Makers of low voltage switchboards need to measure the current in their main busbars with ordinary 5 A panel meters. They need a window current transformer: a unit that the busbar passes through and that feeds the meter a small copy of the bar's current. The bars can be unbolted at a joint while the board is dead, so the unit may go on over a bar's end. There is no panel or frame within reach to fix it to. One fitter with ordinary hand tools must be able to mount it, and it must stay put for the life of the board.

It runs all day in a locked, dry cabinet with air up to 40 °C. Meter cables arrive with ring lugs that have a 6.4 mm hole.

The maker is a mid-sized instrument transformer firm. It has winding, machining, press, sheet metal, resin, assembly and test shops, and buys plastic mouldings, metal castings, extrusions, turned parts, plating, fasteners, labels and tapes nearby.

| Subject | Target or limit |
|---|---|
| Ratio and accuracy | 4000/5 A, 50 Hz, class 0.5 at 15 VA, IEC 61869-2 |
| Insulation | 660 V system; 3 kV for one minute |
| Bar to meter terminals | 8 mm through air, 14 mm over surfaces, at least |
| Fault current | 50 kA for 1 s |
| Winding temperature rise | 60 K at most at 4000 A |
| Busbar | one to three copper bars 120 x 10 mm, stacked flat |
| Fitting room beside the bars | 7 mm a side at least |
| Next phase | at 210 mm centres; 15 mm of air between centred units |
| Height; length along the bar | 160 mm; 160 mm at most |
| Mass | 5 kg at most |
| Rough handling | fixings stand a full hand effort of 4 N m |
| Volume; factory cost | 5,000 a year; €50 |

**Design reasoning**

**What the bar and the meter ask**

4000 A to 5 A with the bar as the single primary turn means 800 secondary turns. A 15 VA burden at 5 A is 0.6 ohm. With about 1.1 ohm of hot winding, the core must induce 5 × 1.7 = 8.5 V.

The bar must also carry the unit. The worst mechanical case is a fitter leaning on the fixings with 4 N m. The worst thermal case is 4000 A all day.

**An uncut core**

A split core would go on without unbolting the bar. But two joints of only 0.05 mm, at 0.25 T peak, need 0.25 / (4π × 10⁻⁷) × 0.0001 = 20 ampere-turns peak, or 14 rms. That is 0.35% of 4000, three times what the uncut core takes. Since the bars can be unbolted, I wind the core as an uncut ring.

It is 9 x 22 mm in section, with about 188 mm² of net steel. Flux density is 8.5 / (4.44 × 50 × 800 × 188 × 10⁻⁶) = 0.25 T. At about 10 A/m over a 0.48 m path, magnetising takes 4.8 ampere-turns, or 0.12%. Nanocrystalline strip would do better, but class 0.5 doesn't need it and the €50 aim speaks against it. I choose 0.27 mm grain-oriented steel.

**Getting 800 turns past the sides of the window**

The window is 140 x 36 mm at its narrowest: 10 mm beside the bars and 6 mm above a pack of three. At the floor its 3 mm corner radii leave (140 − 6 − 120) / 2 = 7 mm a side, just what the fitter needs. A 137 mm window would leave 5.5 mm there.

The wire is 1.4 mm copper, 1.54 mm², at 3.25 A/mm². About 75 m of it loses 28 W hot, and I estimate a 40 K rise. A 1.0 mm wire would take less room but lose about 55 W, for nearly 80 K.

The first layer round the core's eye holds about 290 turns, so an even winding needs three layers. That thickens each short limb by nearly 6 mm and brings the body to about 205 mm, where the next phase allows 195 mm. Narrowing the window to win this back would leave about 2 mm of fitting room a side at the floor, where 7 mm is needed.

Height is easier to find. I run one layer of 290 turns all round and bank three more of 85 on each long limb: 290 + 6 × 85 = 800. The body is then 193 mm wide. The price is local stray flux, which I estimate at up to 0.9 T with a return bar at 210 mm. Steel that saturates above 1.7 T can take that.

**Keeping the core free inside a casting**

Resin shrinks as it cures, and grain-oriented steel loses permeability when squeezed. So the core floats in a rigid case with 0.35 to 0.5 mm of side play, between two foam rings. The wire is wound on the case, and 1 mm of soft crepe tape over the wire gives as the resin shrinks.

The case is glass-filled PBT, which bears a 140 °C cure. Its two halves are alike, each with a lip on one half of the rim and a rebate on the other, so one moulding tool makes both. That serves the cost aim.

**Holding on to the bar**

Four pointed M8 screws press the bar onto the window's flat floor. They cannot stand directly above the window's middle, because the coil's upper limb fills that space to 21.3 mm either side of mid-depth. A plain block deep enough to hold them beyond it, about 90 mm, would need some 0.5 kg more resin, which the cost aim speaks against. Instead the body stays 70 mm deep, with a ledge 37 mm long at front and rear to carry the screws. Overall length is 144 mm.

The screws stand 52 mm apart across the bar and 100 mm apart along it. Each is 37 mm long and slotted, so one fitter can set it with a screwdriver. On a single bar 9.5 mm of it lies in the insert; backed out, the point clears the ceiling and the top stays below the body's top. The thread's 3.2° lead angle is far below its friction angle of about 11°, so a steady load can't turn the screw back. Its hold under vibration is to be tested. Whether it lasts the life of the board isn't shown either: the clamp force lost as the warm resin creeps must be worked out before release.

**What a heavy hand does**

At 4 N m a screw pushes 4,000 / (3.6 × tan 14.5°) = 4,300 N. At 1.5 N m it pushes 1,600 N, ample for a 4.3 kg unit.

- Insert: two shoulders of 62 mm² each press on the resin at 35 MPa.
- Ledge root: 2 × 4,300 N at 15 mm on a section 128 x 25 mm gives about 10 MPa.
- Side limbs: 17,200 N over 2 × 1,225 mm² gives 7 MPa of plain tension. Bending adds to it.

A potted plastic shell was the other choice for the body. With 2.5 mm walls its limbs would see about 19 MPa before bending, in a plastic that creeps and lets the clamp go slack. Silica-filled epoxy, cast solid, carries the load of 1.5 N m, though not yet safely that of 4 N m, and insulates as well.

**Casting 20 a day**

5,000 a year is about 20 a working day. Pressure gelation in one heated steel mould suits that, and feeds resin in as it shrinks. Slow vacuum casting would need several moulds.

The mould halves part at mid-depth along the bar. The outer walls and the window's sides and ceiling have 1° of draft. The window's floor has none, because it must seat the bar flat. The scallops round the screws run out to the ledge's tip so that the mould can draw off. All threads are in turned brass inserts.

Four epoxy spacers, 17.7 mm long, hold the coil off the mould's rear half. They fit on pegs of the case and stay in the casting. The thinnest resin over the wrapped coil is 3.8 mm, beside the short limbs.

**Meter terminals**

Two blind M6 brass inserts, which suit the 6.4 mm lugs, sit 36 mm apart, low on the front face. Their faces stand 1.5 mm proud of the resin pad, so the lug is squeezed against brass and the resin can't creep out of the joint. Each winding end is soldered into a cup at the insert's rear. The body reaches 6 mm further below the window than above it to make room for the pad. A small blind cover hole sits between the terminals, and a raised frame above them surrounds the nameplate.

**Bought parts**

M6 x 12 terminal screws, plain and spring washers, crepe tape and glass sleeving are standard items.

**Order of assembly**

1. Stick a foam ring in each case half, lay in the core and glue the halves.
2. Wind the secondary, check the error and trim turns.
3. Wrap the coil, sleeve its ends and solder on the terminal inserts.
4. Glue the spacers to the rear pegs and dry the coil.
5. Set the coil on the mould's rear pins, with the terminal inserts screwed to a loose plate and the clamp inserts on threaded pins.
6. Cast, cure and trim.
7. Fit screws and washers, test, and stick on the nameplate.

**Check against the brief**

| Target | Verdict |
|---|---|
| Ratio, class 0.5 at 15 VA | 800 turns; about 0.12% magnetising error; to be tested |
| 3 kV for one minute | 3.8 mm of resin at the thinnest; to be tested |
| 8 mm air, 14 mm surface | met, over 35 mm for both to the washers; a lug turned up toward the bar leaves about 20 mm |
| 50 kA for 1 s | 62.5 A in the wire, 41 A/mm², about 10 K; to be tested |
| Rise 60 K | about 40 K estimated; to be tested |
| One to three bars | met; points reach from above the ceiling to 10 mm over the floor |
| Fitting room 7 mm | met, 10 mm beside the bars and 7 mm at the floor, between the corner radii |
| 15 mm between centred units | met, 210 − 193 = 17 mm |
| Height 160, length 160 mm | met, 139 and 144 mm |
| Mass 5 kg | met, about 4.3 kg |
| 4 N m on the fixings | missed, about 72 MPa against 70 to 85 leaves no clear margin; to be tested once the window's upper corners are stronger |
| 5,000 a year | about 20 a day from one mould; cycle time to be tested |
| €50 | not costed; parts and shop time must be priced before release; served by the plain steel core, the single case tool and standard hardware |

The weak spot is the clamp load at the window's upper corners. With all four screws at 4 N m I estimate about 72 MPa in the skin there, against a resin strength of 70 to 85 MPa. At 1.5 N m it is about 27 MPa, so the fitting instructions give 1.5 N m. A heavy hand can still crack the casting, so before release those corners need larger radii and a thicker limb above them, worked out until 4 N m leaves a clear margin. That costs resin and some of the 21 mm of height in hand.

Other trade-offs:
- The roomy window leaves centring to the fitter. Two neighbours that each sit 7 mm off centre, toward each other, keep only 3 mm of air.
- The clamp screws are live with the bar and the terminals are bare, so the unit relies on the locked cabinet.
- The secondary must be shorted before a meter is removed. Left open under load it can reach kilovolts, so the nameplate warns of it and the fitting instructions call for shorting terminals in the meter leads.
- A damaged casting can't be repaired.

The model doesn't have the stronger upper corners yet: it still has the smaller radii and the thinner limb above them.

design.py (build123d, millimetres) builds the pieces and their assembly, and ends with product, the parts list, where each made piece names the folder of its shop programs. Its other words: bodies: what moves as one, the first standing still; joins: how the copies of a body hold; joints: a tree, each at 0 in the pose drawn; flexible: thin and springy; stops: copies that meet at the end of a range; order: each copy with the way it comes from, and how far; show: about six seconds of the product at work; stands: false if it is held, hung or bolted down; mounted: what a wall, door or bench holds; comes_out: pulls right out; part_of: the larger machine; in_place: wound, tied or threaded where it sits; yearly: how many are made in a year; spec: the ratings, loads, sizes and flows of such a product; tools: tool points with their payload.

FILE: design.py
"""Cast resin window current transformer, 4000/5 A, class 0.5, 15 VA, 0.66 kV."""
from math import cos, radians, tan

from build123d import *


# Body and coil: origin in the middle of the window, X across, Y up, Z along the bar toward the front.
BODY_W, BODY_H, BODY_R, BODY_EDGE = 193, 139, 21, 4
BODY_D = 70  # the resin before and behind the coil carries the clamp load
DRAFT = 1  # each way from the parting at half depth
WINDOW_W, WINDOW_H, WINDOW_R = 140, 36, 3  # clamps one to three busbars 120 x 10; 4000 A needs a pack of two or three
WINDOW_UP = 72.5  # above the underside
MOUTH_R = 2.5
FACE = BODY_D / 2  # the rear face mirrors the front, without frame and pad
SLOPE = tan(radians(DRAFT))

LEDGE_ROOT_W, LEDGE_TIP_W, LEDGE_OUT = 128, 124, 37
LEDGE_EDGE, LEDGE_CORNER, LEDGE_BLEND = 1.5, 3, 1.5
LEDGE_ROOT_Y, LEDGE_TIP_Y, LEDGE_STEP, COVE_R = 43.5, 31.5, 3, 60
SCALLOP_D, SCALLOP_Y = 15, 32.5

FRAME_W, FRAME_H, FRAME_R, FRAME_RIM, FRAME_OUT, FRAME_Y, FRAME_EDGE = 74.5, 30, 1.2, 2, 1.2, -40.5, 0.5
PLATE_W, PLATE_H, PLATE_R = 69, 22, 0.5
PLATE_T = 0.2
PAD_W, PAD_H, PAD_OUT, PAD_EDGE = 52, 14.5, 3, 1
COVER_HOLE_D, COVER_SINK_D = 2, 4.5
COVER_HOLE_DEPTH = 5

# Clamp: ISO metric M8 x 1.25
CLAMP_D, CLAMP_PITCH, CLAMP_L, CLAMP_CHAMFER = 8, 1.25, 37, 0.8
POINT_D, POINT_L = 1, 3.5
SLOT_W, SLOT_DEPTH = 1.2, 2.5
CLAMP_SPAN, CLAMP_OUT = 52, 15
POINT_GAPS = (24, 29, 27.5, 26.5)  # point above the window's floor: front left, front right, rear left, rear right
BAR_T = 10
NUT_D, NUT_L, NUT_NECK = 14, 13, 10.8  # clamp insert, bare at both ends
NUT_GROOVES = [(0, 3.5), (6, 9), (11, NUT_L)]  # necks and anchor groove: from and to below the face
INSERT_CHAMFER = 0.3

# Terminals: ISO metric M6 x 1, for ring lugs with a 6.4 hole
TERMINAL_D, TERMINAL_PITCH, TERMINAL_SPAN, TERMINAL_Y = 6, 1, 36, -61
POST_D, POST_L, POST_NECK, POST_GROOVES = 10, 18, 8.4, [(10, 13)]  # terminal insert
POST_PROUD = 1.5  # this much of it sits in the mould's terminal plate
POST_THREAD, POST_DRILLED, DRILL_POINT = 12.5, 14.5, 118  # the last 2.5 of the thread are the tap's lead
CUP_D, CUP_L, CUP_BORE, CUP_DEPTH = 4, 4, 1.5, 3  # solder cup
HEAD_D, HEAD_H, HEAD_RIM, HEAD_CROWN_R = 10.5, 3.9, 1.6, 8
TERMINAL_SCREW_L = 12
CROSS_D, CROSS_W, CROSS_DEPTH, HEAD_SLOT_DEPTH = 6.3, 1.3, 3.2, 1.6
HEAD_ANGLES = (90, 10)
WASHER_D, WASHER_BORE, WASHER_T = 12, 6.4, 1.6
LOCK_D, LOCK_BORE, LOCK_T, LOCK_GAP = 9.3, 6.1, 1.6, 0.6  # spring washer, 3.2 high when free and here pressed flat

# Coil: each layer is given by how far its outside stands off the core's case
CORE_W, CORE_H, CORE_R = 157.5, 76, 8  # the core's eye
CORE_BUILD, CORE_D, STRIP_T = 9, 22, 0.27
FOAM_T, FOAM_FITTED, FOAM_INSET = 1, 0.7, 0.5  # a ring on each edge of the core
CASE_T, CASE_FLOOR, CASE_PLAY, CASE_R, CASE_DRAFT = 1.2, 1.6, 0.5, 2, 0.75
LAP_H, LAP_PLAY = 1, 0.1  # where the case's halves meet
PEG_D, PEG_L, PEG_PLAY = 4, 9, 0.2
CASE_OFF, CASE_H = CASE_PLAY + CASE_T, CORE_D / 2 + FOAM_FITTED + CASE_FLOOR
PRIMARY_AMPS, SECONDARY_AMPS, VOLTS, HZ = 4000, 5, 660, 50
TURNS = PRIMARY_AMPS // SECONDARY_AMPS
WIRE_D, LEAD_R = 1.4, 4  # the wire is 1.47 over the enamel
LAYER_T = 2  # one layer round the short limbs, with 0.5 for the wire's bow
BANK_T, BANK_L, BANK_R = 7, 132, 3.5  # four layers and their tapes on each long limb, with 1 for the bow
WRAP_T = 1
SLEEVE_D, SLEEVE_BORE = 2.5, 1.5
SPACER_D, SOCKET_DEPTH = 9, 5
SPACER_H = FACE - CASE_H - PEG_L + SOCKET_DEPTH

# Places in the body
CLAMP_AXES = [(x * CLAMP_SPAN / 2, z * (FACE + CLAMP_OUT)) for z in (1, -1) for x in (-1, 1)]
NUT_PLACES = [Location((x, SCALLOP_Y, z), (-90, 0, 0)) for x, z in CLAMP_AXES]
SCREW_PLACES = [Location((x, gap - WINDOW_H / 2, z), (-90, 0, 0)) for (x, z), gap in zip(CLAMP_AXES, POINT_GAPS)]
POST_Z = FACE + PAD_OUT + POST_PROUD
POST_PLACES = [Pos(x * TERMINAL_SPAN / 2, TERMINAL_Y, POST_Z) for x in (-1, 1)]
PEG_IN = CORE_R - (CORE_R + CORE_BUILD / 2) * cos(radians(45))  # the pegs stand in the middle of the core's bends
PEGS = [(x * (CORE_W / 2 - PEG_IN), y * (CORE_H / 2 - PEG_IN)) for y in (1, -1) for x in (-1, 1)]
SPACER_PLACES = [Pos(x, y, -FACE) for x, y in PEGS]
SIDES = [Rot(0, 0, 0), Rot(0, 180, 0)]
UPRIGHT = Location((0, 0, WINDOW_UP), (90, 0, 0))


def ring(inner, outer):
    """A flat ring that follows the core, its edges measured out from the core's eye."""
    with BuildSketch() as sketch:
        RectangleRounded(CORE_W + 2 * outer, CORE_H + 2 * outer, CORE_R + outer)
        RectangleRounded(CORE_W + 2 * inner, CORE_H + 2 * inner, CORE_R + inner, mode=Mode.SUBTRACT)
    return sketch.sketch


def pegs():
    """The four pegs of one half of the case."""
    with BuildPart() as part:
        with BuildSketch(Plane.XY.offset(CASE_H)):
            with Locations(*PEGS):
                Circle(PEG_D / 2)
        extrude(amount=PEG_L, taper=CASE_DRAFT)
    return part.part


def coil(layer=0, bank=0, wrap=0):
    """The cased core and what lies on it: a layer all round, a bank on each long limb, a wrap over both."""
    with BuildPart() as part:
        off = CASE_OFF + layer + wrap
        extrude(ring(-off, CORE_BUILD + off), CASE_H + layer + wrap, both=True)
        fillet(part.edges().filter_by(Plane.XY), CASE_R + layer + wrap)
        if bank:
            over = bank + wrap
            with BuildSketch(Plane.YZ):
                with GridLocations(CORE_H + CORE_BUILD, 0, 2, 1):
                    RectangleRounded(CORE_BUILD + 2 * (CASE_OFF + over), 2 * (CASE_H + over), CASE_R + over)
            banks = extrude(amount=BANK_L / 2 + wrap, both=True, mode=Mode.PRIVATE)
            add([one.fillet(BANK_R + wrap, one.edges().filter_by(Plane.YZ)) for one in banks.solids()])
        with Locations(*SIDES):
            add(pegs())
    return part.part


def trough(inset=0, start=0, end=CASE_H):
    """One half of the case, filled, its rim at Z 0: the outside, or the room that lies so far inside."""
    with BuildPart() as part:
        with BuildSketch(Plane.XY.offset(start)):
            add(ring(inset - CASE_OFF, CORE_BUILD + CASE_OFF - inset))
        extrude(amount=end - start)
        draft(part.faces() - part.faces().filter_by(Plane.XY), Plane.XY, CASE_DRAFT)
        fillet(part.edges().group_by(Axis.Z)[-1], CASE_R - inset)
    return part.part


def lead(diameter, into_cup=0):
    """The run of a winding end from the coil to its solder cup, about the terminal's face."""
    rise = -CORE_H / 2 - CORE_BUILD - CASE_OFF - BANK_T - TERMINAL_Y
    end, corner = into_cup - POST_L - CUP_L, -POST_Z
    with BuildPart() as part:
        with BuildLine(Plane.YZ):
            FilletPolyline((0, end), (0, corner), (rise, corner), radius=LEAD_R)
        with BuildSketch(Plane.XY.offset(end)):
            Circle(diameter / 2)
        sweep()
    return part.part


def grooved(diameter, length, neck, grooves):
    """The outside of an insert, from its face down."""
    # The knurl on its collars is drawn plain
    with BuildPart() as part:
        with BuildSketch(Plane.XZ):
            Rectangle(diameter / 2, length, align=(Align.MIN, Align.MAX))
            for start, end in grooves:
                with Locations((diameter / 2, -start)):
                    Rectangle((diameter - neck) / 2, end - start, align=Align.MAX, mode=Mode.SUBTRACT)
        revolve(axis=Axis.Z)
    return part.part


def post_blank():
    """A terminal insert before it is drilled."""
    with BuildPart() as part:
        add(grooved(POST_D, POST_L, POST_NECK, POST_GROOVES))
        chamfer(part.edges().sort_by(Axis.Z)[-1], INSERT_CHAMFER)
        with BuildSketch(Plane.XY.offset(-POST_L)):
            Circle(CUP_D / 2)
        extrude(amount=-CUP_L)
    return part.part


def window():
    """The front half of the opening. Its floor is the bar's seat and has no draft."""
    with BuildPart() as part:
        Box(WINDOW_W, WINDOW_H, FACE + LEDGE_OUT, align=(Align.CENTER, Align.CENTER, Align.MIN))
        draft([*part.faces().filter_by(Axis.X), part.faces().sort_by(Axis.Y)[-1]], Plane.XY, -DRAFT)
        fillet(part.edges() - part.edges().filter_by(Plane.XY), WINDOW_R)
    return part.part


def ledge():
    """The front ledge, its top coved into the face, before the window cuts its underside."""
    tip = FACE + LEDGE_OUT
    cove = (LEDGE_TIP_Y, tip), (LEDGE_ROOT_Y, FACE + LEDGE_STEP)
    with BuildPart() as part:
        with BuildSketch(Plane.YZ) as profile:
            with BuildLine():
                Polyline(cove[1], (LEDGE_ROOT_Y + LEDGE_STEP * SLOPE, FACE), (0, FACE), (0, tip), cove[0])
                RadiusArc(*cove, -COVE_R)
            make_face()
            fillet(profile.vertices().sort_by_distance(cove[1])[0], LEDGE_CORNER)
        extrude(amount=BODY_W / 2, both=True)
        with BuildSketch(Plane.XZ) as outline:
            Polygon((-LEDGE_ROOT_W / 2, FACE), (LEDGE_ROOT_W / 2, FACE), (LEDGE_TIP_W / 2, tip),
                    (-LEDGE_TIP_W / 2, tip), align=None)
            fillet(outline.vertices().group_by(Axis.Y)[-1], LEDGE_CORNER)
        extrude(amount=-BODY_H, mode=Mode.INTERSECT)
        fillet(part.edges().group_by(Axis.Z)[-1].sort_by(Axis.Y)[-1], LEDGE_EDGE)
    return part.part


def make_body():
    with BuildPart() as body:
        # Front half with its ledge and window, mirrored about the parting
        with BuildSketch():
            with Locations((0, BODY_H / 2 - WINDOW_UP)):
                RectangleRounded(BODY_W, BODY_H, BODY_R)
        extrude(amount=FACE)
        draft(body.faces() - body.faces().filter_by(Plane.XY), Plane.XY, DRAFT)
        fillet(body.edges().group_by(Axis.Z)[-1], BODY_EDGE)
        add(ledge())
        fillet(body.faces().filter_by(Plane.XY).sort_by(Axis.Z)[1].inner_wires()[0].edges(), LEDGE_BLEND)
        add(window(), mode=Mode.SUBTRACT)
        # One round runs about the window's mouth and on along the ledge's lower edge
        mouth = body.faces().filter_by(Plane.XY).sort_by(Axis.Z)[1].inner_wires()[0]
        fillet(mouth.edges().sort_by(Axis.Y)[0], MOUTH_R)
        # Scallops round the screws, open toward the tip so that the mould draws off
        with BuildSketch(Plane.XZ.offset(-SCALLOP_Y)):
            with Locations(*[(x, z + LEDGE_OUT / 2) for x, z in CLAMP_AXES[:2]]):
                SlotCenterToCenter(LEDGE_OUT, SCALLOP_D, rotation=90)
        extrude(amount=-LEDGE_ROOT_Y, mode=Mode.SUBTRACT)
        with Locations(*NUT_PLACES[:2]):
            Hole(NUT_NECK / 2, SCALLOP_Y)
        mirror(about=Plane.XY)
        # Nameplate frame
        with BuildSketch(Plane.XY.offset(FACE)):
            with Locations((0, FRAME_Y)):
                RectangleRounded(FRAME_W, FRAME_H, FRAME_R)
                RectangleRounded(FRAME_W - 2 * FRAME_RIM, FRAME_H - 2 * FRAME_RIM, PLATE_R, mode=Mode.SUBTRACT)
        extrude(amount=FRAME_OUT)
        fillet(body.edges(Select.LAST).group_by(Axis.Z)[-1], FRAME_EDGE)
        # Terminal pad, with a blind hole between the terminals
        with BuildSketch(Plane.XY.offset(FACE)):
            with Locations((0, TERMINAL_Y)):
                SlotOverall(PAD_W, PAD_H)
        extrude(amount=PAD_OUT, taper=DRAFT)
        fillet(body.edges(Select.LAST).group_by(Axis.Z)[-1], PAD_EDGE)
        with Locations((0, TERMINAL_Y, FACE + PAD_OUT)):
            CounterSinkHole(COVER_HOLE_D / 2, COVER_SINK_D / 2, COVER_HOLE_DEPTH, 90)
        # The room of all that is cast in
        add(coil(LAYER_T, BANK_T, WRAP_T), mode=Mode.SUBTRACT)
        for places, insert in ((SPACER_PLACES, spacer_block()), (NUT_PLACES, grooved(NUT_D, NUT_L, NUT_NECK, NUT_GROOVES)),
                               (POST_PLACES, post_blank()), (POST_PLACES, lead(SLEEVE_D))):
            with Locations(*places):
                add(insert, mode=Mode.SUBTRACT)
    return body.part


def make_core():
    with BuildPart() as core:
        extrude(ring(0, CORE_BUILD), CORE_D / 2, both=True)
    return core.part


def make_foam_ring():
    """Drawn free; the case squeezes it onto the core's edge."""
    with BuildPart() as foam:
        extrude(ring(FOAM_INSET, CORE_BUILD - FOAM_INSET), FOAM_T)
    return foam.part


def make_core_case():
    """One of two like halves. They bear the wire's pull and the resin's shrinkage, and the core floats in them."""
    middle = CASE_OFF - CASE_T / 2
    lip = middle - LAP_PLAY
    with BuildPart() as case:
        add(trough())
        # The rim has a lip on the right and a rebate on the left
        with BuildSketch():
            add(ring(-lip, CORE_BUILD + lip))
            split(bisect_by=Plane.YZ.offset(LAP_PLAY))
        extrude(amount=-LAP_H)
        with BuildSketch():
            add(ring(-middle, CORE_BUILD + middle))
            split(bisect_by=Plane.YZ, keep=Keep.BOTTOM)
        extrude(amount=LAP_H + LAP_PLAY, mode=Mode.SUBTRACT)
        add(trough(CASE_T, -LAP_H, CASE_H - CASE_FLOOR), mode=Mode.SUBTRACT)
        add(pegs())
    return case.part


def make_winding():
    """One wire all round the core, banked on the long limbs so that the short ones leave room for resin.

    The turns fan out past the pegs; start and finish run under the wrap to the terminals.
    """
    # Drawn as the room that the turns and their layer tapes fill
    end = lead(WIRE_D, CUP_DEPTH)
    with BuildPart() as winding:
        add(coil(LAYER_T, BANK_T))
        add(coil(), mode=Mode.SUBTRACT)
        with Locations(*POST_PLACES):
            add(end)
    return winding.part


def make_wrap():
    """A soft layer for the resin to shrink onto; its film face keeps the resin out."""
    sleeve = lead(SLEEVE_D)
    with BuildPart() as wrap:
        add(coil(LAYER_T, BANK_T, WRAP_T))
        add(coil(LAYER_T, BANK_T), mode=Mode.SUBTRACT)
        with Locations(*POST_PLACES):
            add(sleeve, mode=Mode.SUBTRACT)
    return wrap.part


def make_sleeve():
    with BuildPart() as sleeve:
        add(lead(SLEEVE_D))
        add(lead(SLEEVE_BORE), mode=Mode.SUBTRACT)
    return sleeve.part


def spacer_block():
    with BuildPart() as block:
        with BuildSketch():
            Circle(SPACER_D / 2)
        extrude(amount=SPACER_H)
        draft(block.faces().filter_by(GeomType.CYLINDER), Plane.XY, -DRAFT)
    return block.part


def make_spacer():
    """A foot for the coil: its upper socket takes a peg of the case, its lower one a pin of the mould's rear half."""
    with BuildPart() as spacer:
        add(spacer_block())
        for face in spacer.faces().filter_by(Plane.XY):
            with BuildSketch(face):
                Circle((PEG_D + PEG_PLAY) / 2)
            extrude(amount=-SOCKET_DEPTH, taper=DRAFT, mode=Mode.SUBTRACT)
    return spacer.part


def make_clamp_insert():
    with BuildPart() as insert:
        add(grooved(NUT_D, NUT_L, NUT_NECK, NUT_GROOVES))
        Hole(CLAMP_D / 2)
    return insert.part


def make_terminal_insert():
    core_r, cone = (TERMINAL_D - TERMINAL_PITCH) / 2, tan(radians(DRILL_POINT / 2))
    cup_r, end = CUP_BORE / 2, -POST_L - CUP_L
    with BuildPart() as insert:
        add(post_blank())
        with BuildSketch(Plane.XZ):
            Polygon((0, 0), (0, -POST_DRILLED - core_r / cone), (core_r, -POST_DRILLED), (core_r, 0), align=None)
            Polygon((0, end), (cup_r, end), (cup_r, end + CUP_DEPTH), (0, end + CUP_DEPTH + cup_r / cone), align=None)
        revolve(axis=Axis.Z, mode=Mode.SUBTRACT)
        Hole(TERMINAL_D / 2, POST_THREAD)
    return insert.part


def make_clamp_screw():
    """Stands on its point."""
    r = CLAMP_D / 2
    with BuildPart() as screw:
        with BuildSketch(Plane.XZ):
            Polygon((0, 0), (POINT_D / 2, 0), (r, POINT_L), (r, CLAMP_L), (0, CLAMP_L), align=None)
        revolve(axis=Axis.Z)
        chamfer(screw.edges().sort_by(Axis.Z)[-1], CLAMP_CHAMFER)
        with Locations((0, 0, CLAMP_L)):
            Box(CLAMP_D, SLOT_W, 2 * SLOT_DEPTH, mode=Mode.SUBTRACT)
    return screw.part


def make_terminal_screw():
    with BuildPart() as screw:
        with BuildSketch(Plane.XZ) as section:
            Rectangle(HEAD_D / 2, HEAD_H, align=Align.MIN)
            with Locations((0, HEAD_H - HEAD_CROWN_R)):
                Circle(HEAD_CROWN_R, mode=Mode.INTERSECT)
            fillet(section.vertices().group_by(Axis.X)[-1].sort_by(Axis.Y)[-1], HEAD_RIM)
            Rectangle(TERMINAL_D / 2, TERMINAL_SCREW_L, align=(Align.MIN, Align.MAX))
        revolve(axis=Axis.Z)
        # Cross recess and slot
        for plane in (Plane.XZ, Plane.YZ):
            with BuildSketch(plane):
                with Locations((0, HEAD_H - CROSS_DEPTH / 2)):
                    Trapezoid(CROSS_D, CROSS_DEPTH, 60, rotation=180)
            extrude(amount=CROSS_W / 2, both=True, mode=Mode.SUBTRACT)
        with BuildSketch(Plane.XY.offset(HEAD_H)):
            RegularPolygon(CROSS_D / 2 - CROSS_W / 4, 4)
        extrude(amount=-CROSS_DEPTH, taper=20, mode=Mode.SUBTRACT)
        with Locations((0, 0, HEAD_H)):
            Box(HEAD_D, CROSS_W, 2 * HEAD_SLOT_DEPTH, mode=Mode.SUBTRACT)
    return screw.part


def make_washer():
    with BuildPart() as washer:
        with BuildSketch():
            Circle(WASHER_D / 2)
            Circle(WASHER_BORE / 2, mode=Mode.SUBTRACT)
        extrude(amount=WASHER_T)
    return washer.part


def make_spring_washer():
    with BuildPart() as washer:
        with BuildSketch():
            Circle(LOCK_D / 2)
            Circle(LOCK_BORE / 2, mode=Mode.SUBTRACT)
            Rectangle(LOCK_GAP, LOCK_D, align=(Align.CENTER, Align.MAX), mode=Mode.SUBTRACT)
        extrude(amount=LOCK_T)
    return washer.part


def make_nameplate():
    """Its print, not drawn here, gives the ratings and warns never to open the secondary under load."""
    with BuildPart() as plate:
        with BuildSketch():
            RectangleRounded(PLATE_W, PLATE_H, PLATE_R)
        extrude(amount=PLATE_T)
    return plate.part


if __name__ == "__main__":
    posts = [UPRIGHT * place for place in POST_PLACES]
    heads = [place * Pos(0, 0, WASHER_T + LOCK_T) * Rot(0, 0, angle) for place, angle in zip(posts, HEAD_ANGLES)]
    assembly = Compound(children=[
        UPRIGHT * make_body(),  # Body-1
        UPRIGHT * make_core(),  # Core-1
        *[UPRIGHT * side * Pos(0, 0, CASE_H - CASE_FLOOR - FOAM_T) * make_foam_ring() for side in SIDES],  # Foam ring
        *[UPRIGHT * side * make_core_case() for side in SIDES],  # Core case
        UPRIGHT * make_winding(),  # Winding-1
        UPRIGHT * make_wrap(),  # Wrap-1
        *[place * make_sleeve() for place in posts],  # Sleeve
        *[UPRIGHT * place * make_spacer() for place in SPACER_PLACES],  # Spacer
        *[UPRIGHT * place * make_clamp_insert() for place in NUT_PLACES],  # Clamp insert
        *[UPRIGHT * place * make_clamp_screw() for place in SCREW_PLACES],  # Clamp screw
        *[place * make_terminal_insert() for place in posts],  # Terminal insert
        *[place * make_washer() for place in posts],  # Washer
        *[place * Pos(0, 0, WASHER_T) * make_spring_washer() for place in posts],  # Spring washer
        *[place * make_terminal_screw() for place in heads],  # Terminal screw
        UPRIGHT * Pos(0, FRAME_Y, FACE) * make_nameplate(),  # Nameplate-1
    ])


def copies(name, count):
    return [f"{name}-{n + 1}" for n in range(count)]


def spot(place):
    return list((UPRIGHT * place).position)


def turn_to(gap, drawn):
    """Degrees that bring a clamp screw's point to that gap above the window's floor."""
    return (gap - drawn) / CLAMP_PITCH * 360


RESIN, YELLOW_ZINC, PALE_ZINC = "#ab472e plastic", "#c4a640 zinc steel", "#d6cda0 zinc steel"
FRONT, REAR, UP = [0, -1, 0], [0, 1, 0], [0, 0, 1]
CLAMPS = ["front left clamp", "front right clamp", "rear left clamp", "rear right clamp"]
TERMINALS = ["terminal S1", "terminal S2"]
CLAMP_NEWTONS = 4300  # a hand's full 4 N m on the screwdriver; fitted at 1.5 N m, a screw pushes 1600 N
NUT_TOP = WINDOW_H / 2 + SCALLOP_Y
CLAMP_ENDS = (NUT_TOP - NUT_L - CLAMP_L, NUT_TOP + CLAMP_PITCH)  # with no bar, a screw runs out of its insert either way
TERMINAL_TURNS = 10  # until the screw is out
CAST_IN = ["Wrap-1", *copies("Core case", 2), *copies("Sleeve", 2), *copies("Spacer", 4), *copies("Clamp insert", 4),
           *copies("Terminal insert", 2)]

product = {
    "name": "Window current transformer 4000/5 A",
    "yearly": 5000,
    "pieces": {
        "Body": {"folder": "body", "material": "cast epoxy", "finish": RESIN},
        "Core": {"folder": "core", "material": "grain-oriented electrical steel", "finish": "steel"},
        # The foam is a closed-cell silicone grade that bears the 140 C cure
        "Foam ring": {"folder": "foam_ring", "material": "foam", "finish": "grey foam"},
        "Core case": {"folder": "core_case", "material": "PBT-GF30", "finish": "#e4e0d4 plastic"},
        "Winding": {"folder": "winding", "material": "copper winding", "finish": "copper"},
        "Spacer": {"folder": "spacer", "material": "epoxy moulding compound", "finish": RESIN},
        "Clamp insert": {"folder": "clamp_insert", "material": "brass C360", "finish": "brass", "threads": [
            {"male": False, "d": CLAMP_D, "pitch": CLAMP_PITCH, "from": [0, 0, 0], "to": [0, 0, -NUT_L]}]},
        "Clamp screw": {"folder": "clamp_screw", "material": "bolt steel 23MnB4", "finish": YELLOW_ZINC, "threads": [
            {"male": True, "d": CLAMP_D, "pitch": CLAMP_PITCH, "from": [0, 0, POINT_L], "to": [0, 0, CLAMP_L]}]},
        "Terminal insert": {"folder": "terminal_insert", "material": "brass C360", "finish": "brass", "threads": [
            {"male": False, "d": TERMINAL_D, "pitch": TERMINAL_PITCH, "from": [0, 0, 0], "to": [0, 0, -POST_THREAD]}]},
        "Nameplate": {"folder": "nameplate", "material": "polyester film", "finish": "#ccd5e6 plastic"},
        "Wrap": {"bought": "crepe paper cushion tape 19 x 0.5, polyester faced, half-lapped", "material": "kraft paper",
                 "finish": "#e8dcae plastic", "flexible": True},
        "Sleeve": {"bought": "glass fibre sleeving 1.5 x 0.5", "material": "glass fabric", "finish": "white fabric", "grams": 0.1},
        "Terminal screw": {"bought": "JIS B1111 pan head screw M6x12, cross and slot", "material": "steel",
                           "finish": PALE_ZINC, "grams": 4, "threads": [
            {"male": True, "d": TERMINAL_D, "pitch": TERMINAL_PITCH, "from": [0, 0, 0], "to": [0, 0, -TERMINAL_SCREW_L]}]},
        "Washer": {"bought": "ISO7089 M6", "material": "steel", "finish": PALE_ZINC},
        "Spring washer": {"bought": "GB93 spring lock washer M6", "material": "spring steel", "finish": PALE_ZINC, "grams": 0.5},
    },
    "bodies": {"casting": ["Body-1"],
               **{name: [copy] for name, copy in zip(CLAMPS + TERMINALS, copies("Clamp screw", 4) + copies("Terminal screw", 2))}},
    "joins": [
        *[["Body-1", copy, "overmould"] for copy in CAST_IN],
        *[[case, foam, "glue"] for case, foam in zip(copies("Core case", 2), copies("Foam ring", 2))],
        ["Core case-1", "Core case-2", "glue"],  # epoxy in the lap seals the core in
        ["Wrap-1", "Winding-1", "glue"],  # the tape's own adhesive
        *[[copy, "Core case-2", "glue"] for copy in copies("Spacer", 4)],
        *[[copy, "Winding-1", "solder"] for copy in copies("Terminal insert", 2)],
        ["Nameplate-1", "Body-1", "glue"],
    ],
    "joints": [
        *[{"name": name, "type": "screw", "on": "casting", "moves": name, "at": spot(place), "axis": UP,
           "pitch": CLAMP_PITCH, "range": [turn_to(end, gap) for end in CLAMP_ENDS], "comes_out": True}
          for name, place, gap in zip(CLAMPS, NUT_PLACES, POINT_GAPS)],
        *[{"name": name, "type": "screw", "on": "casting", "moves": name, "at": spot(place), "axis": FRONT,
           "pitch": TERMINAL_PITCH, "range": [0, TERMINAL_TURNS * 360], "comes_out": True} for name, place in zip(TERMINALS, POST_PLACES)],
    ],
    "stops": [{"joint": name, "at": 0, "between": [f"Terminal screw-{n}", f"Spring washer-{n}"]}
              for n, name in enumerate(TERMINALS, 1)],
    "order": [
        {"put": ["Core case-2"]},
        {"put": ["Foam ring-2"], "from": FRONT, "travel": 30},
        {"put": ["Core-1"], "from": FRONT, "travel": 30},
        {"group": "front case", "steps": [{"put": ["Core case-1"]}, {"put": ["Foam ring-1"], "from": REAR, "travel": 30}]},
        {"put": ["@front case"], "from": FRONT, "travel": 30},
        {"put": ["Winding-1"], "in_place": "wound"},
        {"put": ["Wrap-1"], "in_place": "wound"},
        {"put": copies("Sleeve", 2), "in_place": "threaded"},
        {"put": copies("Terminal insert", 2), "from": FRONT, "travel": 30},
        {"put": copies("Spacer", 4), "from": REAR, "travel": 20},
        # In the mould the spacers stand on its pins, and the terminal inserts are screwed to its terminal plate
        {"put": copies("Clamp insert", 4), "from": UP, "travel": 50},  # on the mould's pins until the resin has set
        {"put": ["Body-1"], "in_place": "poured"},
        {"put": copies("Clamp screw", 4), "from": UP, "travel": 65},
        {"put": copies("Washer", 2), "from": FRONT, "travel": 30},
        {"put": copies("Spring washer", 2), "from": FRONT, "travel": 30},
        {"put": copies("Terminal screw", 2), "from": FRONT, "travel": 40},
        {"put": ["Nameplate-1"], "from": FRONT, "travel": 30},
    ],
    "show": [
        {"move": {name: turn_to(WINDOW_H, gap) for name, gap in zip(CLAMPS, POINT_GAPS)}, "seconds": 1.5},
        {"move": {name: turn_to(2 * BAR_T, gap) for name, gap in zip(CLAMPS, POINT_GAPS)}, "seconds": 2.5},
        {"move": {name: TERMINAL_TURNS * 360 / 2 for name in TERMINALS}, "seconds": 1},
        {"move": {name: 0 for name in TERMINALS}, "seconds": 1},
    ],
    # It hangs on the switchboard's busbar, gripped between the four points and the window's floor
    "stands": False, "mounted": ["Body-1"], "part_of": "low voltage switchboard",
    "spec": {
        # IP00: the terminals are bare and the clamp screws are live with the bar. The cabinet guards them;
        # its wiring earths one terminal and never fuses or opens the secondary. The loss is with the copper at 100 C
        "volts": VOLTS, "amps": PRIMARY_AMPS, "hz": HZ, "ka": 50, "watts_lost": 28, "cooling": "AN", "ip": 0,
        "size": [BODY_W, BODY_D + 2 * LEDGE_OUT, BODY_H], "grams": 4300,
        # The window is no close-fitting CT window: the fitter centres the 120 bars in it and the points keep them there
        # A lug for an M6 stud goes under each terminal screw, which is taken out for it
        "mates": [["Body-1", f"clamping opening {WINDOW_W} x {WINDOW_H}"], *[[copy, "M6"] for copy in copies("Terminal insert", 2)],
                  *[[copy, "stud M6"] for copy in copies("Terminal screw", 2)]],
        # The core does not open: a bar joint is unbolted and the unit slides off the bar's end
        "swap": {"pull": FRONT, "grip": "Body-1", "release": "clamp screws", "live": False, "tools": True},
        # The bar hands the sum of these to the window's floor, so all of it passes through the two short limbs
        "loads": [{"on": copy, "newtons": CLAMP_NEWTONS, "way": UP} for copy in copies("Clamp screw", 4)],
    },
}
